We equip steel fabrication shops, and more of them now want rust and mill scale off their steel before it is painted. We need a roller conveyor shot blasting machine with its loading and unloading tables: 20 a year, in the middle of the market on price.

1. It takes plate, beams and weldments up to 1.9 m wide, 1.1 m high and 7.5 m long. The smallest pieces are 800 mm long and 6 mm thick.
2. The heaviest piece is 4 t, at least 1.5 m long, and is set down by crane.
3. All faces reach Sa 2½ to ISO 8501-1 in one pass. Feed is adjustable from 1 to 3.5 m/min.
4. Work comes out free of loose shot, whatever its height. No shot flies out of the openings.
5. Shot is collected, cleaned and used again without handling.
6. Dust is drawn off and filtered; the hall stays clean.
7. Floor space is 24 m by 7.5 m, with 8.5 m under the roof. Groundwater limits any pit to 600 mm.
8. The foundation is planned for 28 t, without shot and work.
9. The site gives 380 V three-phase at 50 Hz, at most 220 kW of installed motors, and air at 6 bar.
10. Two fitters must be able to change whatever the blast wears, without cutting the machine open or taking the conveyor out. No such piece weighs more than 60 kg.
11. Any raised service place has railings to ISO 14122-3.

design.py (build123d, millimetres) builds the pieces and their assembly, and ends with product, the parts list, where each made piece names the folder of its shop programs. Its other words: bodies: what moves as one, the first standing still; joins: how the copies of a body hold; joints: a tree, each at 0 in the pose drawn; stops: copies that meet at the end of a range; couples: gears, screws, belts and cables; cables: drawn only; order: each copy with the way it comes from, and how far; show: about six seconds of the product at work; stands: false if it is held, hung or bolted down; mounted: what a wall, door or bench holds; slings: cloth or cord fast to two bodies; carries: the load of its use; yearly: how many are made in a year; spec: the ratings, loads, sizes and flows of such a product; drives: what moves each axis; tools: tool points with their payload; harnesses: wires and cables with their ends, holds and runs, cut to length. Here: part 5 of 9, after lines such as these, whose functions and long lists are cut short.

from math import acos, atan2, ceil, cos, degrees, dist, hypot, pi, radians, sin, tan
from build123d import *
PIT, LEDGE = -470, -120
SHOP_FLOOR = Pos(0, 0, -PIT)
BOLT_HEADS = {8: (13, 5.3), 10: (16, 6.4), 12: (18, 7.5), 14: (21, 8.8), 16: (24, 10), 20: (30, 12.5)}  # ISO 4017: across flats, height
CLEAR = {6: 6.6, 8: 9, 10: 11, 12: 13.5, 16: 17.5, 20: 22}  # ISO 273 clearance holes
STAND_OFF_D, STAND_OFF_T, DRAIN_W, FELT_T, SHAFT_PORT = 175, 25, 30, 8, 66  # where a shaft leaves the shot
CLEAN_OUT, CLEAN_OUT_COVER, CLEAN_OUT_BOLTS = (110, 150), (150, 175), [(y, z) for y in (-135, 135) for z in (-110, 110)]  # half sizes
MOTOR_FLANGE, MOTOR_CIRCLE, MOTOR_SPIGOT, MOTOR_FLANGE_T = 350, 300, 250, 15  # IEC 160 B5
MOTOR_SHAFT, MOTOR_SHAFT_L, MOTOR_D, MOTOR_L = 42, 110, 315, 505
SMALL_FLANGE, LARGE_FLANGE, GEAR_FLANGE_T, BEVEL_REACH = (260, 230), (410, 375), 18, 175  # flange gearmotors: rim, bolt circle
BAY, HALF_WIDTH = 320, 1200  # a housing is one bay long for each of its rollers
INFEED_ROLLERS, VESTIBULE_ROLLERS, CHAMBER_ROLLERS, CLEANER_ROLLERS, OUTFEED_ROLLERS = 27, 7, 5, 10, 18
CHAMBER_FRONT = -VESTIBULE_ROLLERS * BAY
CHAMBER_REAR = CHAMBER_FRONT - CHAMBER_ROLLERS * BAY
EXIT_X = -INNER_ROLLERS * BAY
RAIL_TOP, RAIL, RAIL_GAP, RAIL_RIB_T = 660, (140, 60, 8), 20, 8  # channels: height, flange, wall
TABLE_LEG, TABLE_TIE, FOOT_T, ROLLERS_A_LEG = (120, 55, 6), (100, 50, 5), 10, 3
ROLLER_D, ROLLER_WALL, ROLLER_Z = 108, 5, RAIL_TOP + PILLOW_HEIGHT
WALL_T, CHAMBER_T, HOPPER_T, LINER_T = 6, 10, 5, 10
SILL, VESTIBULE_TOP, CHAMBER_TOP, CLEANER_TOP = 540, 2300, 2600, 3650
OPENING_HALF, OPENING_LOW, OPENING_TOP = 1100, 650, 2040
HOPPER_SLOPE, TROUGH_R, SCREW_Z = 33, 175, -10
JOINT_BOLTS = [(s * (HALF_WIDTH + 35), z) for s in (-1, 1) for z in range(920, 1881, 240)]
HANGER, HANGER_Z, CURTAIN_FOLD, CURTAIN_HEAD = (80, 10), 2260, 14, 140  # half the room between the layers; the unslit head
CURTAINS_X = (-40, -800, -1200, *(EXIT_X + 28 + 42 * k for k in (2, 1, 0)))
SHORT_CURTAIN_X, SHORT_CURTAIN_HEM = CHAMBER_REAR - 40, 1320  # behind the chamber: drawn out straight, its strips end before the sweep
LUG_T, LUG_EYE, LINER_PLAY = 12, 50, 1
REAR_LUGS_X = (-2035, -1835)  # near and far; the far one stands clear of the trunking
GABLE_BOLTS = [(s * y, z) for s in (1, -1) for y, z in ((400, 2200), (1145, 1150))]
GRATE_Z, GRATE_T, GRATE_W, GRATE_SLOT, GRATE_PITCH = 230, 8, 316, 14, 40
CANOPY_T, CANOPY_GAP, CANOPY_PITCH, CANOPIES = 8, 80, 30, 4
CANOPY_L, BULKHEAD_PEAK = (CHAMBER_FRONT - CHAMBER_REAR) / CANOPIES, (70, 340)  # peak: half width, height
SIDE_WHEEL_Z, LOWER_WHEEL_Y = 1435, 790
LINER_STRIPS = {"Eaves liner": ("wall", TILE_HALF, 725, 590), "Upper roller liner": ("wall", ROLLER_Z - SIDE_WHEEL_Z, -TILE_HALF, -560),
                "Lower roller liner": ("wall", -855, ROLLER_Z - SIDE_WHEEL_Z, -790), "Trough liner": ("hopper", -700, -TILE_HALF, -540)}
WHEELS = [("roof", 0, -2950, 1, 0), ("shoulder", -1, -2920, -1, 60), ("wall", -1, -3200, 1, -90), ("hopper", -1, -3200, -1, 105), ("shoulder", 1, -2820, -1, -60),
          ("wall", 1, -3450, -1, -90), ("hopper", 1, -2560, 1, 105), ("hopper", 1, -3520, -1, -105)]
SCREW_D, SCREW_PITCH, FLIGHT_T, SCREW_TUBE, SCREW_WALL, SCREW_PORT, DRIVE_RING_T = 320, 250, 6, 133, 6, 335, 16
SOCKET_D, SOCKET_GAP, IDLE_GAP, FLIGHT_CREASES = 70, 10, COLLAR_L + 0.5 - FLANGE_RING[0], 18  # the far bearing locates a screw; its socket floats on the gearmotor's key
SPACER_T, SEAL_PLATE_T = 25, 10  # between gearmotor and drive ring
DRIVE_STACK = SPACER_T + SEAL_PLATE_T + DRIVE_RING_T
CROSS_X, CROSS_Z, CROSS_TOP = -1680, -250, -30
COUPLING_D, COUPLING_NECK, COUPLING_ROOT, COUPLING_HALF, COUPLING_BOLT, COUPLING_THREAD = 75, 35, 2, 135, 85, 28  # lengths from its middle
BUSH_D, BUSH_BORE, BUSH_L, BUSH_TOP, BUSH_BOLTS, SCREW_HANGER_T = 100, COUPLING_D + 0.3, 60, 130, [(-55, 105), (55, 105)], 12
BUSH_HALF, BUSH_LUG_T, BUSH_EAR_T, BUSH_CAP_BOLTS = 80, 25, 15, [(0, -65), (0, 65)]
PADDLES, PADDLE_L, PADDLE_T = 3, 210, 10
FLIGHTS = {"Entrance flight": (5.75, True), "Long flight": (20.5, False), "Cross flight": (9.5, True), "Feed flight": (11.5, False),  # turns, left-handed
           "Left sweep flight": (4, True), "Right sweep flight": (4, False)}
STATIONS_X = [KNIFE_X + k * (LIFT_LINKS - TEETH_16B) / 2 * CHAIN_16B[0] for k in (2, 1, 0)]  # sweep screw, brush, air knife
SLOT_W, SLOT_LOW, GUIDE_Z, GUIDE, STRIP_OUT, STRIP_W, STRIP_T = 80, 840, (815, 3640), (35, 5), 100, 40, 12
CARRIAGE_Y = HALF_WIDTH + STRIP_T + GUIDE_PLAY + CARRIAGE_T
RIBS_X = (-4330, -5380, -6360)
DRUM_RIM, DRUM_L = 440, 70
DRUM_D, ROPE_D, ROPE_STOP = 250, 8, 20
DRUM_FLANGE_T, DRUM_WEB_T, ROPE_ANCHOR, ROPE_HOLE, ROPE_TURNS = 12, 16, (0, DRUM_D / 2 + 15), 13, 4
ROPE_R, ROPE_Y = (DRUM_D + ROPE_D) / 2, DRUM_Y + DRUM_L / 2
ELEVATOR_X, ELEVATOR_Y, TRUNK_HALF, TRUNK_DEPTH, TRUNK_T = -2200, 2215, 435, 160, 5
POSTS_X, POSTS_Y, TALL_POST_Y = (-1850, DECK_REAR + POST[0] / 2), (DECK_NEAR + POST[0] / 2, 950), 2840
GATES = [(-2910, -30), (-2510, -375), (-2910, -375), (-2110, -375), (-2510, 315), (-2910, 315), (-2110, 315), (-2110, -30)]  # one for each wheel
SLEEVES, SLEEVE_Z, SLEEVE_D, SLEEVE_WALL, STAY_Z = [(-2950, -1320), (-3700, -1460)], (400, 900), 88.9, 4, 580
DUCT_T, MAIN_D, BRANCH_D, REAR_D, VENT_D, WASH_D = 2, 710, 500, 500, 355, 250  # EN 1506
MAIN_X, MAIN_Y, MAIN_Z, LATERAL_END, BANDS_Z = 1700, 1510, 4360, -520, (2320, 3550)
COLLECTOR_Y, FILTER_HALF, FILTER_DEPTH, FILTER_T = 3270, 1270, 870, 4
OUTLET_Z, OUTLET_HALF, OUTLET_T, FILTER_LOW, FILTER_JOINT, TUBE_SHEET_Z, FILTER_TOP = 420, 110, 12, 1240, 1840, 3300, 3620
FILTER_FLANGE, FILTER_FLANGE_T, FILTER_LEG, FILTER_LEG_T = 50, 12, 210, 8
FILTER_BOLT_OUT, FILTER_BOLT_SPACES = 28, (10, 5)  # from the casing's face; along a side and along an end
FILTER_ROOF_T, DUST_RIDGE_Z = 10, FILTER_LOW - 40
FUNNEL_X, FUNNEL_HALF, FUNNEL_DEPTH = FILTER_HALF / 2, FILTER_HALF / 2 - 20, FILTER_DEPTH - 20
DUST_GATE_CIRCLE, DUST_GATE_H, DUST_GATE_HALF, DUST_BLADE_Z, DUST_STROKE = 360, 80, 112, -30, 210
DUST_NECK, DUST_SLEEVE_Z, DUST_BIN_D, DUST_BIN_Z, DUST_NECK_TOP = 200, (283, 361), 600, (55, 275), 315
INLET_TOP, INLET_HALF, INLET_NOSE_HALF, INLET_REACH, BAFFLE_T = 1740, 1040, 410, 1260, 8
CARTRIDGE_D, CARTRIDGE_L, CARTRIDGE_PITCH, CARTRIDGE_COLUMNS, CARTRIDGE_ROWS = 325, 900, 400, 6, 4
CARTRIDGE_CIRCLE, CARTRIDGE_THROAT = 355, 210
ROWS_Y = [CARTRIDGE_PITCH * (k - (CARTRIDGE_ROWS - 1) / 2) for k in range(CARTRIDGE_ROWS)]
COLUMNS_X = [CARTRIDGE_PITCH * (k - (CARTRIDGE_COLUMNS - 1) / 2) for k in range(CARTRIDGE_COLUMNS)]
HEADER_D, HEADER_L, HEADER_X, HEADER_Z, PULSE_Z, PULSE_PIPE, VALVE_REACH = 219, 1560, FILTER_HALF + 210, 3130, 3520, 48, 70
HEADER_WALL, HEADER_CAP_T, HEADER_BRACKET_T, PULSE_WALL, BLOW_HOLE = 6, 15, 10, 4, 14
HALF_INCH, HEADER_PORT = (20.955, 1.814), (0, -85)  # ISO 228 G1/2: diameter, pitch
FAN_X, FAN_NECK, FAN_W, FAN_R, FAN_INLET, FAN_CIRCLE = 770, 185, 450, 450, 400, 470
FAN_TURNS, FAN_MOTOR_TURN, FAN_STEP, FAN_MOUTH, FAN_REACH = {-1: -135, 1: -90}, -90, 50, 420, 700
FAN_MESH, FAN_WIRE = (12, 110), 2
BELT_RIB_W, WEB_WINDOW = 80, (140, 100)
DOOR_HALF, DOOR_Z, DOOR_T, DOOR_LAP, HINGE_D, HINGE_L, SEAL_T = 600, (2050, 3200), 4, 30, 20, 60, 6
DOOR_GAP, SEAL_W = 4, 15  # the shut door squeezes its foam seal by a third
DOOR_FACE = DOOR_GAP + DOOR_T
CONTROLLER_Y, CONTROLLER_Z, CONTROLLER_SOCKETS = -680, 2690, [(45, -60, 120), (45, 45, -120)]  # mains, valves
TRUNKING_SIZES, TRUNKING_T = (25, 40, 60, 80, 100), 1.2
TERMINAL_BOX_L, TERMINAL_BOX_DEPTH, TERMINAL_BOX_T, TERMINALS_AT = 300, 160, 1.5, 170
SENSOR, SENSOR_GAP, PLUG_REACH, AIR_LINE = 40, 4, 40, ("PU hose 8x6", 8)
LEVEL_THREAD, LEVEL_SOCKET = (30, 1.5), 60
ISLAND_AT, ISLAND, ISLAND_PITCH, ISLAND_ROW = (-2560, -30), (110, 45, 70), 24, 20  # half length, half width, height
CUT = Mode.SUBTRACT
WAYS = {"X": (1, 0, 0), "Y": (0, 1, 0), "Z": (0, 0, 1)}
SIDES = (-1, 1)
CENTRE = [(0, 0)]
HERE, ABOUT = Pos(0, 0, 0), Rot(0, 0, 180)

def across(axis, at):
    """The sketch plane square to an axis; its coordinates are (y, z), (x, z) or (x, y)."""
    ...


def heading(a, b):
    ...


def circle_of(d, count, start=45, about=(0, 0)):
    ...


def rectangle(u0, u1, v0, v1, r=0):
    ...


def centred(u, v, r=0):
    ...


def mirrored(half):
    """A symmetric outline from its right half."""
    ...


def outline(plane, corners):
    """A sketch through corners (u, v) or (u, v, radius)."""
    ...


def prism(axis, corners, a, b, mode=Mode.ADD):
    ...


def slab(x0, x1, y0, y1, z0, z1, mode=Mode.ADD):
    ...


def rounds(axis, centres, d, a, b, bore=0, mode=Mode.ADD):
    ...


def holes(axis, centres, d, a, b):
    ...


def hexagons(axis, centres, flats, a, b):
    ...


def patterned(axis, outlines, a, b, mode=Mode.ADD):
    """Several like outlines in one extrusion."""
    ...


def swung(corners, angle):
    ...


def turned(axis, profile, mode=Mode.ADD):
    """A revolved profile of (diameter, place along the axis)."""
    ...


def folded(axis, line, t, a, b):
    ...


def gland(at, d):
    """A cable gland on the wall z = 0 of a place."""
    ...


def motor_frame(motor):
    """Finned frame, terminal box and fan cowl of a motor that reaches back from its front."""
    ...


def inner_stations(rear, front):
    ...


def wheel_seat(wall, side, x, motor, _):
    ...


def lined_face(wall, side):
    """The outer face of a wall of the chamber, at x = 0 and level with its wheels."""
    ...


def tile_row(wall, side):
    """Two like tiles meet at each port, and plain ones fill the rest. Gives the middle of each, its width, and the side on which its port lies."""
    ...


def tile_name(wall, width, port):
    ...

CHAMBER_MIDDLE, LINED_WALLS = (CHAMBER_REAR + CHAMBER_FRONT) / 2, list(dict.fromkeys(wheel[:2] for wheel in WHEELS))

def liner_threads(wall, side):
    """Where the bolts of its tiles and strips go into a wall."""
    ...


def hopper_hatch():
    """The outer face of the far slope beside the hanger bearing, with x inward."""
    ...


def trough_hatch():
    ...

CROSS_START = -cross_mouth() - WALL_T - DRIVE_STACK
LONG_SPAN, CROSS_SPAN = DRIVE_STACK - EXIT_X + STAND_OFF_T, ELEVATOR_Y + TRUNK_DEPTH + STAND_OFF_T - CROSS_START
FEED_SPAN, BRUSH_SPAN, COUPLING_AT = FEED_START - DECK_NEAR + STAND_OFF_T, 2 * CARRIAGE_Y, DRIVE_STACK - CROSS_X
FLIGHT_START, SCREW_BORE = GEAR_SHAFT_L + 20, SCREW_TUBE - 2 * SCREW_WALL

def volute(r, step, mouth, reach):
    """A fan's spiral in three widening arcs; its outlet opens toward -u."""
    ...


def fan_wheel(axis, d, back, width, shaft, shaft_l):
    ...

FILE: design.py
# ======== Cartridge collector, about its own middle at floor level
FILTER_FLOOR = FILTER_LOW - WALL_T
LOWER_CASING, UPPER_CASING = (FILTER_LOW, FILTER_JOINT - FILTER_FLANGE_T), (FILTER_JOINT + FILTER_FLANGE_T, FILTER_TOP - FILTER_ROOF_T)
CARTRIDGES = [(x, y) for y in ROWS_Y for x in COLUMNS_X]
CONTROLLER_BOLTS = [(CONTROLLER_Y, CONTROLLER_Z + s * 122) for s in SIDES]
LATCH_X, LATCH_Z = DOOR_HALF + DOOR_LAP + 25, sum(DOOR_Z) / 2
DOOR_SENSOR_X, DOOR_SENSOR_Z = DOOR_HALF + DOOR_LAP + SENSOR_GAP + SENSOR / 2, DOOR_Z[1] - 50


def corner_panel(span):
    """Half of a casing: a long side toward -y and the end toward +x."""
    folded("Z", [(-FILTER_HALF, -FILTER_DEPTH), (FILTER_HALF, -FILTER_DEPTH), (FILTER_HALF, FILTER_DEPTH - FILTER_T)], FILTER_T, *span)


def casing_bolts():
    u, v, (side, end) = FILTER_HALF + FILTER_BOLT_OUT, FILTER_DEPTH + FILTER_BOLT_OUT, FILTER_BOLT_SPACES
    half = [*((u * (2 * k / side - 1), -v) for k in range(side)), *((u, v * (2 * k / end - 1)) for k in range(end))]
    return [(s * x, s * y) for s in SIDES for x, y in half]


def make_collector_leg():
    """It goes on up inside the lower casing's corner and carries the flange"""
    with BuildPart() as part:
        folded("Z", [(-FILTER_T, -FILTER_LEG), (-FILTER_T, -FILTER_T), (-FILTER_LEG, -FILTER_T)], FILTER_LEG_T, FOOT_T, LOWER_CASING[1])
    return part.part


def make_collector_floor():
    """It is notched round the legs, and reaches out under the inlet box."""
    notch = FILTER_T + FILTER_LEG_T
    with BuildPart() as part:
        prism("Z", centred(FILTER_HALF - notch, FILTER_DEPTH - notch, 1.5 * FILTER_LEG_T), FILTER_FLOOR, FILTER_LOW)
        prism("Z", centred(FILTER_HALF, FILTER_DEPTH - FILTER_LEG), FILTER_FLOOR, FILTER_LOW)
        prism("Z", centred(FILTER_HALF - FILTER_LEG, FILTER_DEPTH), FILTER_FLOOR, FILTER_LOW)
        prism("Z", [(x, y - FILTER_DEPTH) for x, y, *_ in inlet_line()], FILTER_FLOOR, FILTER_LOW)
        mouths = [rectangle(s * FUNNEL_X - FUNNEL_HALF + 5, s * FUNNEL_X + FUNNEL_HALF - 5, 5 - FUNNEL_DEPTH, FUNNEL_DEPTH - 5, 5) for s in SIDES]
        patterned("Z", mouths, FILTER_FLOOR, FILTER_LOW, CUT)
    return part.part


def funnel_foot(reach):
    """Where the inner face of a dust hopper's wall starts, so that its edge stands on the outlet flange."""
    return OUTLET_HALF, OUTLET_Z + FILTER_T * cos(radians(heading((OUTLET_HALF, OUTLET_Z), (reach, FILTER_FLOOR))))


def funnel_slope(reach):
    """A dust hopper's wall lies under z = 0 of this place, with y up its slope."""
    return Pos(0, *funnel_foot(reach)) * Rot(heading(funnel_foot(reach), (reach, FILTER_FLOOR)), 0, 0)


def funnel_at(reach, z):
    """The point of a dust hopper's wall at a height."""
    u, low = funnel_foot(reach)
    return u + (reach - u) * (z - low) / (FILTER_FLOOR - low), z


def make_dust_hopper_side():
    """One plate closes both hoppers; it is notched under the ridge between them."""
    notch, top = (dist(funnel_foot(FUNNEL_DEPTH), funnel_at(FUNNEL_DEPTH, z)) for z in (DUST_RIDGE_Z - 20, FILTER_FLOOR))
    with BuildPart() as part:
        prism("Z", mirrored([(0, notch, 5), (FUNNEL_X - OUTLET_HALF - 15, 0), (FUNNEL_X + OUTLET_HALF - 0.3, 0), (FUNNEL_X + FUNNEL_HALF, top)]), -FILTER_T, 0)
    return part.part


def make_dust_hopper_end():
    with BuildPart() as part:
        prism("Z", mirrored([(OUTLET_HALF - 0.3, 0), (FUNNEL_DEPTH, dist(funnel_foot(FUNNEL_HALF), (FUNNEL_HALF, FILTER_FLOOR)))]), -FILTER_T, 0)
    return part.part


def make_dust_ridge():
    """The inner walls of both hoppers. Its edges lie on their sides and its feet on the outlet flanges."""
    foot, peak, shoulder = (FUNNEL_X - OUTLET_HALF - FILTER_T, OUTLET_Z), (0, DUST_RIDGE_Z), DUST_RIDGE_Z - 10
    narrow, wide = (funnel_at(FUNNEL_DEPTH, z)[0] for z in (OUTLET_Z, shoulder))
    slope = heading(foot, peak)
    run = (shoulder - OUTLET_Z) / sin(radians(slope))
    with BuildPart() as part:
        folded("Y", mirrored([foot, peak])[::-1], FILTER_T, -wide, wide)
        for turn in (HERE, ABOUT):
            plane = Plane(turn * Pos(foot[0], 0, OUTLET_Z) * Rot(0, -slope, 0))
            for s in SIDES:
                extrude(outline(plane, [(0, s * narrow), (run, s * wide), (0, s * wide)]), amount=2 * FILTER_T, both=True, mode=CUT)
    return part.part


def make_outlet_flange():
    with BuildPart() as part:
        prism("Z", centred(OUTLET_HALF + 45, OUTLET_HALF + 45, 10), -OUTLET_T, 0)
        prism("Z", centred(OUTLET_HALF - 5, OUTLET_HALF - 5, 20), -OUTLET_T, 0, CUT)
        holes("Z", circle_of(DUST_GATE_CIRCLE, 4), 12, -OUTLET_T, 0)
    return part.part


def make_dust_gate():
    """Hand slide gate under the face z = 0; it is shut while the bin is emptied"""
    with BuildPart() as part:
        prism("Z", centred(OUTLET_HALF + 45, OUTLET_HALF + 45, 10), -OUTLET_T, 0)
        prism("Z", centred(DUST_GATE_HALF, DUST_GATE_HALF), DUST_BLADE_Z - 12, -OUTLET_T)
        rounds("Z", CENTRE, DUST_NECK, -DUST_GATE_H, 0)
        holes("Z", CENTRE, DUST_NECK - 6, -DUST_GATE_H, 0)
        prism("Z", centred(DUST_GATE_HALF - 6.7, DUST_GATE_HALF), DUST_BLADE_Z, DUST_BLADE_Z + 4.2, CUT)
        holes("Z", circle_of(DUST_GATE_CIRCLE, 4), CLEAR[12], -OUTLET_T, 0)
    return part.part


def make_dust_gate_blade():
    """Drawn open; its turned-down ends are its stops and grips."""
    half, ends = DUST_GATE_HALF - 7, (-DUST_GATE_HALF - DUST_STROKE - 4, DUST_GATE_HALF)
    with BuildPart() as part:
        slab(-half, half, ends[0], ends[1] + 4, DUST_BLADE_Z, DUST_BLADE_Z + 4)
        patterned("Z", [rectangle(-half, half, y, y + 4) for y in ends], DUST_BLADE_Z - 40, DUST_BLADE_Z)
        holes("Z", CENTRE, DUST_NECK - 6, -DUST_GATE_H, 0)
    return part.part


def make_dust_sleeve():
    with BuildPart() as part:
        rounds("Z", CENTRE, DUST_NECK + 8, *DUST_SLEEVE_Z, bore=DUST_NECK)
        for z in (DUST_SLEEVE_Z[0] + 8, DUST_SLEEVE_Z[1] - 20):
            rounds("Z", CENTRE, DUST_NECK + 11, z, z + 12, bore=DUST_NECK)
    return part.part


def make_dust_bin():
    """A low drum, drawn in one with its clamped lid and its castors"""
    d, (low, high), t = DUST_BIN_D, DUST_BIN_Z, 1.5
    with BuildPart() as part:
        turned("Z", [(0, low), (d, low), (d, high - 15), (d + 16, high - 15), (d + 16, high), (DUST_NECK, high), (DUST_NECK, DUST_NECK_TOP), (DUST_NECK - 2 * t, DUST_NECK_TOP),
                     (DUST_NECK - 2 * t, high - t), (d - 2 * t, high - t), (d - 2 * t, low + t), (0, low + t)])
        for x, y in circle_of(d - 120, 4):
            rounds("X", [(y, 25)], 50, x - 10, x + 10)
            slab(x - 14, x + 14, y - 15, y + 15, 18, low)
    return part.part


def make_inlet_panel():
    with BuildPart() as part:
        corner_panel(LOWER_CASING)
        prism("Y", rectangle(20 - INLET_HALF, INLET_HALF - 20, FILTER_LOW + 30, INLET_TOP - 20, 10), -FILTER_DEPTH, 0, CUT)
    return part.part


def make_lower_back_panel():
    with BuildPart() as part:
        corner_panel(LOWER_CASING)
    return part.part


def make_inlet_baffle():
    with BuildPart() as part:
        slab(FILTER_T - FILTER_HALF, FILTER_HALF - FILTER_T, 0, BAFFLE_T, FILTER_LOW + 60, INLET_TOP + 40)
    return part.part


def inlet_line():
    """The inlet box seen from above, from the casing's face at y = 0."""
    return mirrored([(-INLET_HALF, 0), (-INLET_HALF, -50), (-INLET_NOSE_HALF, -INLET_REACH)])


def make_inlet_wall():
    with BuildPart() as part:
        folded("Z", inlet_line(), FILTER_T, FILTER_LOW, INLET_TOP - FILTER_T)
    return part.part


def make_inlet_top():
    with BuildPart() as part:
        prism("Z", inlet_line(), INLET_TOP - FILTER_T, INLET_TOP)
        holes("Z", [(0, MAIN_Y - COLLECTOR_Y + FILTER_DEPTH)], MAIN_D - 20, INLET_TOP - FILTER_T, INLET_TOP)
    return part.part


def make_inlet_flange():
    with BuildPart() as part:
        prism("Y", rectangle(-INLET_HALF - FILTER_FLANGE, INLET_HALF + FILTER_FLANGE, FILTER_LOW, INLET_TOP + FILTER_FLANGE, 5), -FILTER_FLANGE_T, 0)
        prism("Y", rectangle(-INLET_HALF, INLET_HALF, FILTER_LOW, INLET_TOP), -FILTER_FLANGE_T, 0, CUT)
    return part.part


def make_casing_flange(hole=CLEAR[12]):
    with BuildPart() as part:
        prism("Z", centred(FILTER_HALF + FILTER_FLANGE, FILTER_DEPTH + FILTER_FLANGE, 5), 0, FILTER_FLANGE_T)
        prism("Z", centred(FILTER_HALF - 15, FILTER_DEPTH - 15, 5), 0, FILTER_FLANGE_T, CUT)
        holes("Z", casing_bolts(), hole, 0, FILTER_FLANGE_T)
    return part.part


def make_tapped_casing_flange():
    return make_casing_flange(12)


def make_door_panel():
    with BuildPart() as part:
        corner_panel(UPPER_CASING)
        prism("Y", door_outline(0, 30), -FILTER_DEPTH, 0, CUT)
    return part.part


def make_header_panel():
    with BuildPart() as part:
        corner_panel(UPPER_CASING)
        holes("X", [(y, PULSE_Z) for y in ROWS_Y], PULSE_PIPE + 0.4, 0, FILTER_HALF)
        holes("X", CONTROLLER_BOLTS, 8, 0, FILTER_HALF)
    return part.part


def make_tube_sheet():
    """The cartridges hang by their rims, so that each throat is clear for the pulse"""
    with BuildPart() as part:
        with BuildSketch():
            RectangleRounded(2 * (FILTER_HALF - FILTER_T), 2 * (FILTER_DEPTH - FILTER_T), 1.5 * FILTER_T)
            with Locations(*CARTRIDGES):
                Circle(CARTRIDGE_THROAT / 2, mode=CUT)
                with Locations(*circle_of(CARTRIDGE_CIRCLE, 3)):
                    Circle(8 / 2, mode=CUT)
        extrude(amount=WALL_T)
    return part.part


def make_casing_rib():
    """It runs round the inside of the casing from one side of the door to the other, and holds the walls against the suction"""
    u, v, w, r = FILTER_HALF - FILTER_T, FILTER_DEPTH - FILTER_T, BELT_RIB_W, 1.5 * FILTER_T
    with BuildPart() as part:
        prism("Z", mirrored([(u, -v, r), (u, v, r), (DOOR_HALF + 10, v), (DOOR_HALF + w, v - w), (u - w, v - w, 20), (u - w, w - v, 20)]), 0, FILTER_FLANGE_T)
    return part.part


def make_plenum_web():
    """With tube sheet and roof it forms a girder that carries the fans and the cartridges; the clean air passes its windows"""
    low, high, (u, v), t = TUBE_SHEET_Z + WALL_T, UPPER_CASING[1], WEB_WINDOW, WALL_T / 2
    middle, between = (low + high) / 2, [y + CARTRIDGE_PITCH / 2 for y in ROWS_Y[:-1]]
    with BuildPart() as part:
        prism("X", rectangle(FILTER_T - FILTER_DEPTH, FILTER_DEPTH - FILTER_T, low, high), -t, t)
        holes("X", [(y, PULSE_Z) for y in ROWS_Y], PULSE_PIPE + 2, -t, t)
        patterned("X", [rectangle(y - u, y + u, middle - v, middle + v, 60) for y in between], -t, t, CUT)
    return part.part


def make_cartridge():
    """Three-lug cartridge, drawn in one with the M8 bolts that it is twisted onto; the pleats are left plain"""
    lugs, (flats, head) = circle_of(CARTRIDGE_CIRCLE, 3), BOLT_HEADS[8]
    with BuildPart() as part:
        turned("Z", [(0, 10 - CARTRIDGE_L), (215, 10 - CARTRIDGE_L), (215, 0), (CARTRIDGE_D, 0), (CARTRIDGE_D, -20), (CARTRIDGE_D - 8, -20),
                     (CARTRIDGE_D - 8, 20 - CARTRIDGE_L), (CARTRIDGE_D, 20 - CARTRIDGE_L), (CARTRIDGE_D, -CARTRIDGE_L), (0, -CARTRIDGE_L)])
        patterned("Z", [swung(rectangle(CARTRIDGE_D / 2 - 20, CARTRIDGE_CIRCLE / 2 + 10, -12, 12, 10), heading((0, 0), p)) for p in lugs], -6, 0)
        hexagons("Z", lugs, flats, -6 - head, -6)
        rounds("Z", lugs, 8, 0, 10)
    return part.part


def make_collector_roof():
    with BuildPart() as part:
        prism("Z", centred(FILTER_HALF, FILTER_DEPTH), -FILTER_ROOF_T, 0)
        holes("Z", [(s * FAN_X, 0) for s in SIDES], FAN_INLET, -FILTER_ROOF_T, 0)
        holes("Z", [p for s in SIDES for p in circle_of(FAN_CIRCLE, 4, 45 + FAN_TURNS[s], (s * FAN_X, 0))], 10, -FILTER_ROOF_T, 0)
    return part.part


def make_fan_case():
    top, side = FAN_NECK + FAN_W, -FAN_R - FAN_STEP
    with BuildPart() as part:
        prism("Z", volute(FAN_R, FAN_STEP, FAN_MOUTH, FAN_REACH), FAN_NECK, top)
        turned("Z", [(0, 0), (FAN_CIRCLE + 40, 0), (FAN_CIRCLE + 40, 10), (FAN_INLET + 8, 10), (FAN_INLET + 8, FAN_NECK), (0, FAN_NECK)])
        prism("Z", volute(FAN_R - 4, FAN_STEP, FAN_MOUTH - 8, FAN_REACH), FAN_NECK + 4, top - 8, CUT)
        upright, level = (range(pitch, FAN_MOUTH, pitch) for pitch in FAN_MESH)  # the outlet's finger guard
        patterned("X", [rectangle(side + u, side + u + FAN_WIRE, FAN_NECK, top) for u in upright], -FAN_REACH, FAN_WIRE - FAN_REACH)
        patterned("X", [rectangle(side, side + FAN_MOUTH, FAN_NECK + v, FAN_NECK + v + FAN_WIRE) for v in level], -FAN_REACH, FAN_WIRE - FAN_REACH)
        holes("Z", CENTRE, FAN_INLET, 0, FAN_NECK + 4)
        holes("Z", CENTRE, 60, top - 8, top)
        holes("Z", circle_of(FAN_CIRCLE, 4), CLEAR[10], 0, 10)
    return part.part


def make_fan_motor():
    """IEC 160 B5 motor on the face z = 0, its shaft toward +z."""
    with BuildPart() as part:
        rounds("Z", CENTRE, MOTOR_FLANGE, -MOTOR_FLANGE_T, 0)
        motor_frame("Fan motor")
        holes("Z", CENTRE, MOTOR_SHAFT, -300, 0)
    return part.part


def make_fan_wheel():
    with BuildPart() as part:
        fan_wheel("Z", 560, 120, 280, MOTOR_SHAFT - 0.1, 419.9)
    return part.part


def make_header_tube():
    with BuildPart() as part:
        rounds("Y", CENTRE, HEADER_D, -HEADER_L / 2, HEADER_L / 2, bore=HEADER_D - 2 * HEADER_WALL)
        holes("Z", [(0, y) for y in ROWS_Y], PULSE_PIPE, 0, HEADER_D)
    return part.part


def make_header_cap():
    """Its port takes the air inlet at one end of the header and the drain at the other."""
    with BuildPart() as part:
        rounds("Y", CENTRE, HEADER_D + 10, 0, HEADER_CAP_T)
        holes("Y", [HEADER_PORT], HALF_INCH[0], 0, HEADER_CAP_T)
    return part.part


def make_header_bracket():
    with BuildPart() as part:
        wall = FILTER_HALF - HEADER_X
        prism("Y", [(wall, -20), (wall, -260), (80, -140), (80, -20)], -HEADER_BRACKET_T / 2, HEADER_BRACKET_T / 2)
        holes("Y", CENTRE, HEADER_D, -HEADER_BRACKET_T, HEADER_BRACKET_T)
    return part.part


def make_pulse_riser():
    with BuildPart() as part:
        rounds("Z", CENTRE, PULSE_PIPE, HEADER_Z + HEADER_D / 2 - 15, PULSE_Z - VALVE_REACH + 20, bore=PULSE_PIPE - 2 * PULSE_WALL)
    return part.part


def make_blow_pipe():
    with BuildPart() as part:
        rounds("X", CENTRE, PULSE_PIPE, FILTER_T - FILTER_HALF, HEADER_X - VALVE_REACH + 20, bore=PULSE_PIPE - 2 * PULSE_WALL)
        holes("Z", [(x, 0) for x in COLUMNS_X], BLOW_HOLE, -PULSE_PIPE, 0)
    return part.part


def make_pulse_valve():
    """Right-angle diaphragm valve with compression nuts for both pipes, and its solenoid toward +x."""
    with BuildPart() as part:
        turned("X", [(0, -VALVE_REACH), (72, -VALVE_REACH), (72, -40), (84, -35), (84, 25), (135, 30), (135, 50), (60, 68), (40, 68), (40, 125), (0, 125)])
        hexagons("Z", CENTRE, 66, -VALVE_REACH, 0)
        holes("X", CENTRE, PULSE_PIPE, -VALVE_REACH, 20 - VALVE_REACH)
        holes("Z", CENTRE, PULSE_PIPE, -VALVE_REACH, 20 - VALVE_REACH)
        bore, seat = PULSE_PIPE - 2 * PULSE_WALL, 36
        turned("X", [(0, -VALVE_REACH), (bore, -VALVE_REACH), (bore, seat), (bore + 8, seat), (bore + 8, -25), (74, -25), (74, seat), (115, seat), (115, seat + 8), (0, seat + 12)], CUT)
        holes("Z", CENTRE, bore, -VALVE_REACH, -bore / 2 - 6)
    return part.part


def make_pulse_controller():
    with BuildPart() as part:
        prism("X", centred(90, 108, 12), 0, 90)
        prism("X", centred(20, 134, 6), 0, 4)
        prism("X", rectangle(-60, 60, 0, 75, 4), 87, 90, CUT)
        holes("X", [(y - CONTROLLER_Y, z - CONTROLLER_Z) for y, z in CONTROLLER_BOLTS], CLEAR[8], 0, 4)
        for x, y, z in CONTROLLER_SOCKETS:
            rounds("Z", [(x, y)], 16, *sorted((0, z)))
    return part.part


def door_outline(lap, r):
    return rectangle(-DOOR_HALF - lap, DOOR_HALF + lap, DOOR_Z[0] - lap, DOOR_Z[1] + lap, r)


def make_door_seal():
    with BuildPart() as part:
        prism("Y", door_outline(SEAL_W, 30 + SEAL_W), 0, SEAL_T)
        prism("Y", door_outline(0, 30), 0, SEAL_T, CUT)
    return part.part


def make_filter_door():
    with BuildPart() as part:
        prism("Y", door_outline(DOOR_LAP, 20), DOOR_GAP, DOOR_FACE)
    return part.part


def make_hinge_pin_half():
    """Weld-on hinge; the casing's face lies at y = -HINGE_D."""
    with BuildPart() as part:
        turned("Z", [(0, -HINGE_L), (HINGE_D, -HINGE_L), (HINGE_D, 0), (11.9, 0), (11.9, 40), (0, 40)])
        slab(-6, 6, -HINGE_D, 0, -HINGE_L, -1)
    return part.part


def make_hinge_socket_half():
    with BuildPart() as part:
        rounds("Z", CENTRE, HINGE_D, 0, HINGE_L)
        prism("Z", [(0, -6), (22, DOOR_FACE - HINGE_D), (60, DOOR_FACE - HINGE_D), (60, DOOR_FACE + 6 - HINGE_D), (0, 6)], 1, HINGE_L)
        holes("Z", CENTRE, 12, 0, 42)
    return part.part


def make_latch_body():
    """The weld-on stud of a door dog, with its lock nut."""
    with BuildPart() as part:
        turned("Y", [(0, 0), (36, 0), (36, DOOR_FACE), (12, DOOR_FACE), (12, DOOR_FACE + 20), (0, DOOR_FACE + 20)])
        hexagons("Y", CENTRE, BOLT_HEADS[12][0], DOOR_FACE + 20, DOOR_FACE + 32)
    return part.part


def make_latch_handle():
    with BuildPart() as part:
        rounds("Y", CENTRE, 30, DOOR_FACE, DOOR_FACE + 20)
        prism("X", [(DOOR_FACE + y, z) for z, y in mirrored([(5, 0), (20, 5), (20, 10)])], -60, 0)  # its ramps draw the door onto the seal
        prism("Z", [(-45, DOOR_FACE), (-60, DOOR_FACE + 5), (-60, DOOR_FACE)], -20, 20, CUT)
        prism("Y", rectangle(-9, 9, -130, 0, 8), DOOR_FACE + 10, DOOR_FACE + 20)
        holes("Y", CENTRE, 12.1, DOOR_FACE, DOOR_FACE + 20)
    return part.part


# ======== Electrics and air. Sensors stand on the face y = 0, with their M12 socket toward +z.
def make_terminal_box(terminals, pitch, entry):
    """Its back lies on y = 0; the trunking butts against the side z = 0, and the cables from the cabinet come through the blank plate opposite."""
    rail, t = terminals * pitch / 2, TERMINAL_BOX_T
    half = rail + 10
    height, size = entry
    with BuildPart() as part:
        prism("Y", rectangle(-half, half, -TERMINAL_BOX_L, 0, 4), 0, TERMINAL_BOX_DEPTH - 15)
        prism("Y", rectangle(-half - 2, half + 2, -TERMINAL_BOX_L - 2, 2, 6), TERMINAL_BOX_DEPTH - 15, TERMINAL_BOX_DEPTH)
        hexagons("Y", [(s * (half - 15), z) for s in SIDES for z in (-15, 15 - TERMINAL_BOX_L)], 10, TERMINAL_BOX_DEPTH, TERMINAL_BOX_DEPTH + 4)
        slab(20 - half, half - 20, 20, TERMINAL_BOX_DEPTH - 35, -TERMINAL_BOX_L - 2, -TERMINAL_BOX_L)
        slab(t - half, half - t, t, TERMINAL_BOX_DEPTH - t, t - TERMINAL_BOX_L, -t, CUT)
        slab(-rail, rail, t, height + 15, -TERMINALS_AT - 50, -TERMINALS_AT)
        stud = [(-rail, -TERMINALS_AT - 75)]  # the earth stud, with its toothed washer, its nut and the strap to the rail's earth terminals
        slab(-rail - 8, -rail + 8, t, t + 2, stud[0][1] - 10, -TERMINALS_AT - 40)
        rounds("Y", stud, 8, t, 25)
        rounds("Y", stud, 15, t + 2, t + 3)
        hexagons("Y", stud, BOLT_HEADS[8][0], t + 3, t + 10)
        slab(2 - size / 2, size / 2 - 2, height + 2 - size / 2, height - 2 + size / 2, -t, 0, CUT)
    return part.part


def tube_box(a, b, size, start, end, mode=Mode.ADD):
    """A square bar from a to b, which lie on a line along an axis, made longer by start and end."""
    way = (b - a).normalized()
    ends = [a - way * start, b + way * end]
    slab(*(pick(tuple(p)[k] for p in ends) + s * size / 2 * (abs(tuple(way)[k]) < 0.5) for k in range(3) for s, pick in zip(SIDES, (min, max))), mode)


def make_trunking(piece):
    """Steel trunking with its lids, bends, tees, end glands and brackets, as one"""
    lengths, glands, brackets = TRUNKING[piece]
    with BuildPart() as part:
        for a, b, size, start, end, whole in lengths:
            if whole:
                tube_box(a, b, size, start, end)
        for a, b, size in brackets:
            tube_box(a, b, size, 0, 0)
        for a, b, size, _, end, _ in lengths:
            tube_box(a, b, size - 2 * TRUNKING_T, 0, end - TRUNKING_T, CUT)
        for at, d in glands:
            gland(at, d)
    return part.part


def sensor_head(x, y):
    prism("Z", rectangle(x - SENSOR / 2, x + SENSOR / 2, y - SENSOR / 2, y + SENSOR / 2, 3), -SENSOR / 2, SENSOR / 2)
    rounds("Z", [(x, y)], 12, 0, SENSOR)


SOCKETS = {"Stop button": (0, 30), "Cord switch": (0, 30), "Light sensor": (40, 21), "Lift limit": (100, 54), "Speed sensor": (0, 102), "Door sensor": (-40, 21)}  # x, y


def make_stop_button(cord=False):
    with BuildPart() as part:
        prism("Y", rectangle(-40, 40, -50, SENSOR - 10, 6), 0, 60)
        rounds("Y", [(0, -10)], 28, 60, 78)
        rounds("Y", [(0, -10)], 40, 78, 92)
        rounds("Z", [SOCKETS["Stop button"]], 12, 0, SENSOR)
        if cord:
            rounds("Y", [(0, -10)], 10, -SENSOR, 0)
    return part.part


def make_sensor(piece, foot=0):
    """A cube sensor on a Z bracket, whose foot is welded on at x = foot. Its screws and slots, and the magnet on a watched shaft's end, are left out"""
    x, y = SOCKETS[piece]
    with BuildPart() as part:
        folded("Z", [(foot - SENSOR, 0), (foot, 0), (foot, y + SENSOR / 2), (x + SENSOR / 2, y + SENSOR / 2)], 4, -SENSOR / 2, SENSOR / 2)
        sensor_head(x, y)
    return part.part


def make_door_sensor():
    """It looks toward -x at the edge of the shut door."""
    x, y = SOCKETS["Door sensor"]
    with BuildPart() as part:
        folded("Z", [(x - SENSOR / 2, y + SENSOR / 2), (0, y + SENSOR / 2), (0, 0), (SENSOR, 0)], 4, -SENSOR / 2, SENSOR / 2)
        sensor_head(x, y)
    return part.part


def make_light_sensor():
    """It looks toward +x, across the conveyor, at its reflector."""
    x, y = SOCKETS["Light sensor"]
    with BuildPart() as part:
        folded("Z", [(5 - SENSOR, 0), (0, 0), (0, y + SENSOR / 2), (x + SENSOR / 2, y + SENSOR / 2)], 4, -SENSOR / 2, SENSOR / 2)
        sensor_head(x, y)
    return part.part


def make_reflector():
    with BuildPart() as part:
        folded("Z", [(0, SENSOR + 5), (0, 0), (SENSOR, 0)], 3, -SENSOR / 2, SENSOR / 2)
        rounds("X", [(SOCKETS["Light sensor"][1] + 3, 0)], 30, -5, 0)
    return part.part


def make_level_sensor():
    """A threaded barrel through the wall z = 0, with its lock nut."""
    with BuildPart() as part:
        rounds("Z", CENTRE, LEVEL_THREAD[0], -20, LEVEL_SOCKET - 12)
        rounds("Z", CENTRE, 12, 0, LEVEL_SOCKET)
        hexagons("Z", CENTRE, 36, 0, 5)
    return part.part


def air_service(at):
    """A lockable dump valve, filter and regulator about z, with the plant's coupler toward +y."""
    with BuildPart() as unit:
        prism("Z", centred(26, 26, 5), -22, 22)
        turned("Z", [(0, -125), (12, -125), (12, -110), (44, -105, 8), (44, 0), (36, 0), (36, 75, 3), (0, 75)])
        rounds("X", CENTRE, 42, 0, 48)
        turned("Y", [(0, 0), (32, 0), (32, 65), (18, 65), (18, 90), (0, 90)])
    add(at * unit.part)


ISLAND_VALVES = [ISLAND_PITCH * (k - (len(GATES) - 1) / 2) for k in range(len(GATES))]


def make_valve_island():
    """Eight spring-return 5/2 valves on a steel base, which hangs under the face z = 0. Its reservoir, behind a check valve, shuts the gates if the air fails."""
    u, v, height = ISLAND
    with BuildPart() as part:
        slab(-u, u, -v, v, -30, 0)
        patterned("Z", [rectangle(x - 10, x + 10, -v, v) for x in ISLAND_VALVES], 12 - height, -30)
        hexagons("Z", [(x, s * ISLAND_ROW) for x in ISLAND_VALVES for s in SIDES], 14, -height, -30)
        rounds("X", [(-v - 65, -42)], 76, -u - 50, u + 90)
        rounds("Y", [(30 - u, -15)], 14, 0, v + 12)
        slab(10, 40, -v - 30, -v, -215, -10)
        air_service(Pos(25, -v - 50, -200) * ABOUT)
    return part.part


def half_inch_nipple(length):
    """It screws into the face y = 0."""
    rounds("Y", CENTRE, HALF_INCH[0], -12, length)
    hexagons("Y", CENTRE, 27, 0, 10)


def make_header_regulator():
    with BuildPart() as part:
        half_inch_nipple(40)
        air_service(Pos(0, 60, 0))
        holes("Y", CENTRE, 12, -12, 150)
    return part.part


def make_drain_cock():
    with BuildPart() as part:
        half_inch_nipple(45)
        rounds("Z", [(0, 28)], 10, 0, 22)
        prism("Z", rectangle(-25, 25, 22, 34, 3), 18, 22)
        holes("Y", CENTRE, 12, -12, 20)
        holes("Y", CENTRE, 12, 36, 45)
    return part.part


# ======== Layout: each module places its copies, names its joins and joints, and returns its steps of assembly
PLACES, BODIES = {}, {"frame": []}
JOINS, JOINTS, STOPS, COUPLES, DRIVES, ROPES, SLINGS, ANCHORED = [], [], [], [], [], [], [], []
HOSES, TRUNKING, HARNESSES = {}, {}, []
X, Y, Z = (Vector(way) for way in WAYS.values())
POINTING = {("X", 1): Rot(0, 90, 0), ("X", -1): Rot(0, -90, 0), ("Y", 1): Rot(-90, 0, 0), ("Y", -1): Rot(90, 0, 0), ("Z", 1): HERE, ("Z", -1): Rot(180, 0, 0)}
FACING = {-1: ABOUT, 1: HERE}  # turns +y to the near or the far side
UPRIGHT = Rot(0, -90, 0)  # stands a bar up


def place(piece, *locations):
    """Adds copies of a piece and gives their names."""
    known = PLACES.setdefault(piece, [])
    known += locations
    return [f"{piece}-{k + 1}" for k in range(len(known) - len(locations), len(known))]


def bolts(d, length, frame, axis, points, level, way=1):
    """Bolts whose heads bear on the plane at this level and point along way times the axis."""
    return place(f"Bolt M{d}x{length}", *(frame * Pos(across(axis, level).from_local_coords(p)) * POINTING[axis, way] for p in points))


def point(frame, *local):
    return [round(v, 3) for v in (frame * Pos(*local or (0, 0, 0))).position]


def direction(frame, way):
    return [round(v, 6) for v in (frame * Pos(way)).position - frame.position]


def join(these, those, how="weld"):
    """Each of these to each of those. Welds are MIG fillets."""
    JOINS.extend([a, b, how] for a in these for b in those)


def pair(these, those, how="weld"):
    """These, in equal shares, to those."""
    JOINS.extend([a, those[k * len(those) // len(these)], how] for k, a in enumerate(these))

def put(names, way=Z, travel=150, frame=HERE):
    return [{"put": names, "from": direction(frame, way), "travel": travel}]


def put_apart(names, way, travel=150, frame=HERE):
    """The first half comes from the minus side, the second from the plus side."""
    half = len(names) // 2
    return put(names[:half], -way, travel, frame) + put(names[half:], way, travel, frame)


def put_through(names, *moves):
    """What is brought in by several straight moves, listed from its place outward."""
    return [{"put": names, "path": [list(move) for move in moves]}]


def put_turned(names, at, axis, angle, *moves):
    """What leaves its place by a turn before its straight moves."""
    return [{**put_through(names, *moves)[0], "turn": {"at": point(SHOP_FLOOR, *at), "axis": list(axis), "angle": angle}}]


def put_round(screws, way, frame, travel=38):
    """Bolts round a motor: each is brought in from its own side, then run in."""
    steps = []
    for name in screws:
        piece, number = name.rsplit("-", 1)
        axis, out = Vector(direction(frame, way)), PLACES[piece][int(number) - 1].position - frame.position
        steps.append({"put": [name], "path": [list(axis * travel), list((out - axis * out.dot(axis)).normalized() * 120)]})
    return steps


def put_group(name, steps, way=Z, travel=300, frame=HERE):
    return [{"group": name, "steps": steps}, *put([f"@{name}"], way, travel, frame)]


def laid(names, how="wound"):
    """Chains and the belt are laid round their wheels and closed there; hoses are threaded and curtains hung in"""
    return [{"put": names, "in_place": how}]


def joint(name, names, frame, way, kind="hinge", on="frame", **more):
    BODIES[name] = list(names)
    JOINTS.append({"name": name, "type": kind, "on": on, "moves": name, "at": point(SHOP_FLOOR * frame), "axis": direction(frame, way), **more})


def drive(name, by, rated, speed, **more):
    DRIVES.append({"joint": name, "by": by, "rated": rated, "peak": 2 * rated, "speed": speed, **more})


def chained(follower, driver, sprockets, chain):
    COUPLES.append({"follows": follower, "drive": driver, "between": sprockets, "belt": chain})


def lay_liners():
    """All come into the welded chamber through its opening."""
    def brought(names, off_wall, rise=0):
        return put_through(names, off_wall, *([Z * rise] if rise else []), X * 2000)

    steps, gables = [], ((CHAMBER_REAR + CHAMBER_T, 1), (CHAMBER_FRONT - CHAMBER_T, -1))
    for x, way in gables:
        for s in SIDES:
            half = place("Gable liner", Pos(x + way * LINER_T / 2, 0, 0) * FACING[s])
            steps += put_through(half, X * way * 100, Vector(0, -s * 1000, OPENING_TOP - CHAMBER_TOP), X * -way * 300)
    for wall, side in LINED_WALLS:
        face = lined_face(wall, side) * Pos(0, 0, -CHAMBER_T)
        off_wall = Vector(direction(face, -Z)) * (200 if wall in ("wall", "hopper") else 800)
        tiles = [name for x, width, port in tile_row(wall, side) for name in place(tile_name(wall, width, port), face * Pos(x, 0, 0) * FACING[port or 1])]
        steps += brought(tiles, off_wall)
        hand = Pos(0, 0, -LINER_T) * Rot(180, 0, 0) if side > 0 else HERE  # the far strips are the near ones turned over
        for piece, (on, low, *_) in LINER_STRIPS.items():
            if on == wall:
                steps += brought(place(piece, face * Pos(CHAMBER_MIDDLE, 0, 0) * hand), off_wall, -150 * (low > 0))
        screws = place("Liner bolt", *(face * Pos(*p, -LINER_T) * POINTING["Z", -1] for p in liner_threads(wall, side)))
        steps += brought(screws, off_wall, -30 * (wall == "wall"))
    for x, way in gables:
        for y, z in GABLE_BOLTS:
            screw = place("Liner bolt", Pos(x + way * LINER_T, y, z) * POINTING["X", way])
            steps += put_through(screw, X * way * 30, Vector(0, -y, SIDE_WHEEL_Z - z), X * -way * 300)
    return steps


def lay_bearing_plates(walls, rear, front):
    plates = place("Stand off", *(Pos(x, s * HALF_WIDTH, ROLLER_Z) * FACING[s] for s in SIDES for x in inner_stations(rear, front)))
    pair(plates, walls)
    return put_apart(plates, Y)


def lay_stand_off(face, wall):
    ring = place("Stand off", face)
    join(ring, [wall])
    return put(ring, Y, 100, face)


def lay_felt(piece, face, wall):
    """A felt ring on the face y = 0, round a shaft."""
    felt = place(piece, face)
    join(felt, [wall], "glue")
    return put(felt, Y, 100, face)


def lay_clean_out(at):
    return put(place("Clean out cover", at), -X, 50, at) + put(bolts(8, 12, at, "X", CLEAN_OUT_BOLTS, -TRUNK_T, -1), -X, 30, at)


def lay_housings():
    def feet(near, far=None):
        names = place("Housing foot", *(Pos(x, s * HALF_WIDTH, LEDGE) * FACING[s] for s, xs in zip(SIDES, (near, far or near)) for x in xs))
        ANCHORED.extend(names)
        return names

    def shell(soles, walls, ends, trough):
        pair(soles, walls)
        join(ends, walls)
        join(trough, ends)
        return put(soles) + put(walls) + put_apart(ends, X) + put(trough, Z, 4000)

    both = [Pos(0, -HALF_WIDTH, 0), Pos(0, HALF_WIDTH - WALL_T, 0)]
    walls = place("Near chamber wall", both[0]) + place("Far chamber wall", Pos(0, HALF_WIDTH - CHAMBER_T, 0))
    ends = place("Chamber back", Pos(CHAMBER_REAR, 0, 0)) + place("Chamber front", Pos(CHAMBER_FRONT - CHAMBER_T, 0, 0))
    trough, roof = place("Chamber hopper", HERE), place("Chamber roof", HERE)
    steps = shell(feet((CHAMBER_REAR + 30, CHAMBER_FRONT - 110), (CHAMBER_REAR + 30, CHAMBER_FRONT - 30)), walls, ends, trough) + put(roof, Z, 600)
    stays = place("Short sleeve stay", Pos(*SLEEVES[0], STAY_Z)) + place("Long sleeve stay", Pos(*SLEEVES[1], STAY_Z))
    join(roof, ends)
    join(stays, walls[:1])
    for wheel in WHEELS:
        pad = place("Wheel pad", wheel_seat(*wheel))
        join(pad, {"wall": [walls[wheel[1] > 0]], "hopper": trough}.get(wheel[0], roof))
        steps += put(pad, Z, 50, wheel_seat(*wheel))
    canopy = place("Screw canopy", *(Pos(CHAMBER_REAR + (k + 0.5) * CANOPY_L, 0, SCREW_Z) for k in range(CANOPIES)))
    join(canopy, ["Trough liner-1", "Trough liner-2"], "rests")
    steps += put(stays, -Y) + lay_bearing_plates(walls, CHAMBER_REAR, CHAMBER_FRONT) + lay_liners() + put_through(canopy, Z * 600, X * 1800)
    steps = put_group("chamber", steps + [step for number, wheel in enumerate(WHEELS, 1) for step in lay_wheel(number, wheel)], Z, 1000)

    hangers = place("Curtain hanger", *(Pos(x, 0, HANGER_Z) for x in (*CURTAINS_X, SHORT_CURTAIN_X)))
    curtains = place("Curtain", *PLACES["Curtain hanger"][:-1]) + place("Short curtain", PLACES["Curtain hanger"][-1])
    pair(curtains, hangers, "rests")

    walls = place("Vestibule wall", *both)
    ends = place("Vestibule flange", Pos(CHAMBER_FRONT, 0, 0)) + place("Entrance plate", Pos(-WALL_T, 0, 0))
    roof, beam = place("Vestibule roof", HERE), place("Roof beam", Pos(POSTS_X[0] + RAIL[1] / 2, 0, VESTIBULE_TOP - WALL_T))
    upper, lower = Pos(0, 0, VESTIBULE_TOP - 100) * UPRIGHT, Pos(0, 0, SILL + 25) * Rot(0, 180, 0)
    lugs = place("Lifting lug", *(Pos(x, y, 0) * eye for y, rear in zip((-HALF_WIDTH - LUG_T, HALF_WIDTH), REAR_LUGS_X)
                                  for x, eye in ((-170, upper), (-990, lower), (rear, upper))))
    join(roof + beam + hangers[:3], walls)
    join(beam + ends, roof)
    pair(lugs, walls)
    build = shell(feet([-110]), walls, ends, place("Vestibule hopper", HERE)) + put(beam + hangers[:3]) + put(roof) + put_apart(lugs, Y)
    steps += put_group("vestibule", build + lay_bearing_plates(walls, CHAMBER_FRONT, 0), X) + put(bolts(16, 30, HERE, "X", JOINT_BOLTS, CHAMBER_FRONT + WALL_T), X, 40)

    walls = place("Cleaner wall", *both)
    ends = place("Exit plate", Pos(EXIT_X, 0, 0)) + place("Cleaner front", Pos(CHAMBER_REAR - WALL_T, 0, 0))
    ceiling = place("Curtain ceiling", HERE)
    ribs = place("Wall rib", *(Pos(x, s * HALF_WIDTH, 0) * FACING[s] for s in SIDES for x in RIBS_X))
    strips = place("Guide strip", *(Pos(x + u * STRIP_OUT, s * HALF_WIDTH, 0) * FACING[s] for s in SIDES for x in STATIONS_X for u in SIDES))
    join(ceiling + hangers[3:], walls)
    pair(ribs, walls)
    pair(strips, walls)
    build = shell(feet([EXIT_X + 110]), walls, ends, place("Cleaner hopper", HERE)) + put(hangers[3:], Z, 1500) + put(ceiling, Z, 1500)
    build += lay_bearing_plates(walls, EXIT_X, CHAMBER_REAR) + lay_stand_off(Pos(EXIT_X, 0, SCREW_Z) * Rot(0, 0, 90), ends[0])
    pair(["Vestibule flange-1", ends[1]], ["Chamber front-1", "Chamber back-1"])  # the bolted joints are seam-welded round the opening and the hopper on site
    steps += put_group("cleaning housing", build + put_apart(ribs, Y) + put_apart(strips, Y), -X)
    return steps + put(bolts(16, 30, HERE, "X", JOINT_BOLTS, CHAMBER_REAR - WALL_T, -1), -X, 40), curtains


def lay_rotor(name, frame, span, turning, flange, on="frame"):
    """A screw or brush between its gearmotor and its bearing. Gives the steps for motor and bearing."""
    motor, reach, rated, rpm, bolt_l = ("Screw", BEVEL_REACH, 760, 62, 65) if flange == LARGE_FLANGE else ("Brush", 0, 145, 130, 30)
    unit = place(f"{motor} gear motor", frame * Pos(0, -reach, 0)) + place(f"{motor} gear shaft", frame)
    bearing = place("Flange bearing", frame * Pos(0, span, 0))
    screws = bolts(12, bolt_l, frame, "Y", circle_of(flange[1], 4), -GEAR_FLANGE_T, -1)
    joint(name, turning + unit[1:], frame * Pos(0, span / 2, 0), Y, on=on)
    drive(name, unit, rated, 6 * rpm)
    BODIES[on] += unit[:1] + bearing + screws
    return put(bearing, Y, 100, frame) + put(unit, -Y, 120, frame) + put_round(screws, -Y, frame, bolt_l + 8)


def lay_screw(name, frame, span, tube_piece, flights, walls, more=(), fitting=()):
    """A shot screw between two walls, which goes in through the ring that carries its gearmotor. More is what else turns with it."""
    ring, plate = place("Drive ring", frame * Pos(0, DRIVE_STACK - DRIVE_RING_T, 0)), place("Seal plate", frame * Pos(0, SPACER_T, 0))
    tube, ends = place(tube_piece, frame), place("Screw socket", frame) + place("Screw journal", frame * Pos(0, span - IDLE_GAP, 0))
    closing = lay_rotor(name, frame, span, [*tube, *ends, *flights, *more], LARGE_FLANGE)
    pair(ends, [next((copy for copy in more if "tube" in copy), *tube), *tube])  # a screw in two lengths has its socket in the first
    join(ring, walls[:1])
    join(flights, tube)
    steps = put(ring, -Y, 50, frame) + put_group(name, put(tube) + put(flights, Y, span, frame) + [*fitting] + put_apart(ends, Y, 200, frame), -Y, span + 200, frame)
    steps += put(plate, -Y, 60, frame) + lay_felt("Socket felt", frame * Pos(0, SPACER_T, 0) * ABOUT, *plate) + put(place("Drive spacer", frame), -Y, 60, frame)
    return steps + lay_felt("Journal felt", frame * Pos(0, span - STAND_OFF_T, 0), walls[1]) + closing


def flight(piece, frame, y):
    return place(piece, frame * Pos(0, y, 0) * POINTING["Y", 1])


def lay_lower_screws():
    along, middle = Pos(DRIVE_STACK, 0, SCREW_Z) * Rot(0, 0, 90), Pos(CROSS_X, 0, SCREW_Z)
    first, coupling = place("Entrance screw tube", along) + flight("Entrance flight", along, FLIGHT_START), place("Screw coupling", along * Pos(0, COUPLING_AT, 0))
    pins = [name for s in SIDES for name in bolts(16, 30, middle, "Z", [(end * COUPLING_BOLT, 0) for end in SIDES], s * SCREW_TUBE / 2, s)]
    bush, cap, hanger = place("Hanger bush", middle), place("Hanger cap", middle), place("Screw hanger", Pos(CROSS_X, 0, 0))
    join(first[1:], first[:1])
    join(hanger, ["Vestibule hopper-1"])
    fitting = put(coupling, X) + put(first[:1], X) + put(first[1:], X, COUPLING_AT) + put_apart(pins, Z, 40)
    steps = lay_screw("long screw", along, LONG_SPAN, "Long screw tube", flight("Long flight", along, COUPLING_AT + TROUGH_R), ["Entrance plate-1", "Exit plate-1"], first + coupling + pins, fitting)
    way_in = (Z * 900, X * 2000)
    steps += put_through(bush, *way_in) + put_through(cap, Z * -45, Y * 170, *way_in)
    steps += put_through(bolts(12, 30, middle, "Z", BUSH_CAP_BOLTS, -BUSH_EAR_T, -1), Z * -80, Y * 170, *way_in)
    steps += put_through(hanger, *way_in) + put_through(bolts(12, 30, middle, "X", BUSH_BOLTS, SCREW_HANGER_T), X * 40, *way_in)
    steps += lay_clean_out(hopper_hatch()) + lay_clean_out(Pos(CROSS_X, 0, CROSS_TOP) * trough_hatch())
    cross = Pos(CROSS_X, CROSS_START, CROSS_Z)
    paddles = place("Paddle", *(cross * Pos(0, CROSS_SPAN - IDLE_GAP, 0) * Rot(0, 360 * k / PADDLES, 0) for k in range(PADDLES)))
    join(paddles, ["Cross screw tube-1"])
    return steps + lay_screw("cross screw", cross, CROSS_SPAN, "Cross screw tube", flight("Cross flight", cross, FLIGHT_START), ["Cross trough end-1", "Far boot side-1"], paddles, put(paddles, Y, 300))


def lay_grates():
    """Each panel comes in at an opening, goes down on edge between two rollers, and is laid flat."""
    steps = []
    for housing, start, way, count in (("Vestibule", 0, 1, VESTIBULE_ROLLERS), ("Cleaner", EXIT_X, -1, CLEANER_ROLLERS)):
        for k in range(count):
            x = start - way * (WALL_T + (k + 0.5) * (BAY - 2 * WALL_T / count))
            panel = place("Grate", Pos(x, 0, GRATE_Z))
            join(panel, [f"{housing} hopper-1"], "rests")
            steps += put_turned(panel, (x + way * GRATE_W / 2, 0, GRATE_Z + GRATE_T), Y, 90 * way, Z * 700, X * way * (k + 2) * BAY)
    return steps


def lay_rope(hoist, lift, drum, side, drop):
    """From the stop at the drum's outer flange, round the barrel, and down to the stop under the carriage's lug. Both stops are swaged on in place."""
    at, down = SHOP_FLOOR * drum, [0, 0, -1]
    anchor = [[hoist, point(at, 0, side * (DRUM_L / 2 + out), ROPE_ANCHOR[1]), [0, -side, 0]] for out in (ROPE_STOP, 0, -DRUM_FLANGE_T)]
    quarters = [at * Rot(0, -90 * k, 0) * Pos(0, side * (ROPE_D + 1) * (ROPE_TURNS / 2 - k / 4), ROPE_R) for k in (0.2, *range(1, 4 * ROPE_TURNS + 1))]
    turns = [[hoist, point(on), direction(on, -X)] for on in quarters]
    leaves = ["frame", point(at, -ROPE_R, -side * (ROPE_D + 1) * ROPE_TURNS / 2, 0), down]
    stop = [[lift, point(at, -ROPE_R, 0, drop - under), down] for under in (0, 4 * ROPE_D)]
    ROPES.append({"d": ROPE_D, "finish": "steel", "through": [*anchor[1:], *turns, leaves, stop[0]]})
    ROPES.extend({"d": ROPE_STOP, "finish": "steel", "through": ferrule} for ferrule in (anchor[:2], stop))


def lay_sweep_flights(frame):
    """They throw the shot off both sides of the work."""
    left = flight("Left sweep flight", frame, CARRIAGE_Y - FLIGHT_T - FLIGHTS["Left sweep flight"][0] * SCREW_PITCH - 1)
    right = flight("Right sweep flight", frame, CARRIAGE_Y + 1)
    return left + right, put_apart(left + right, Y, 2500)
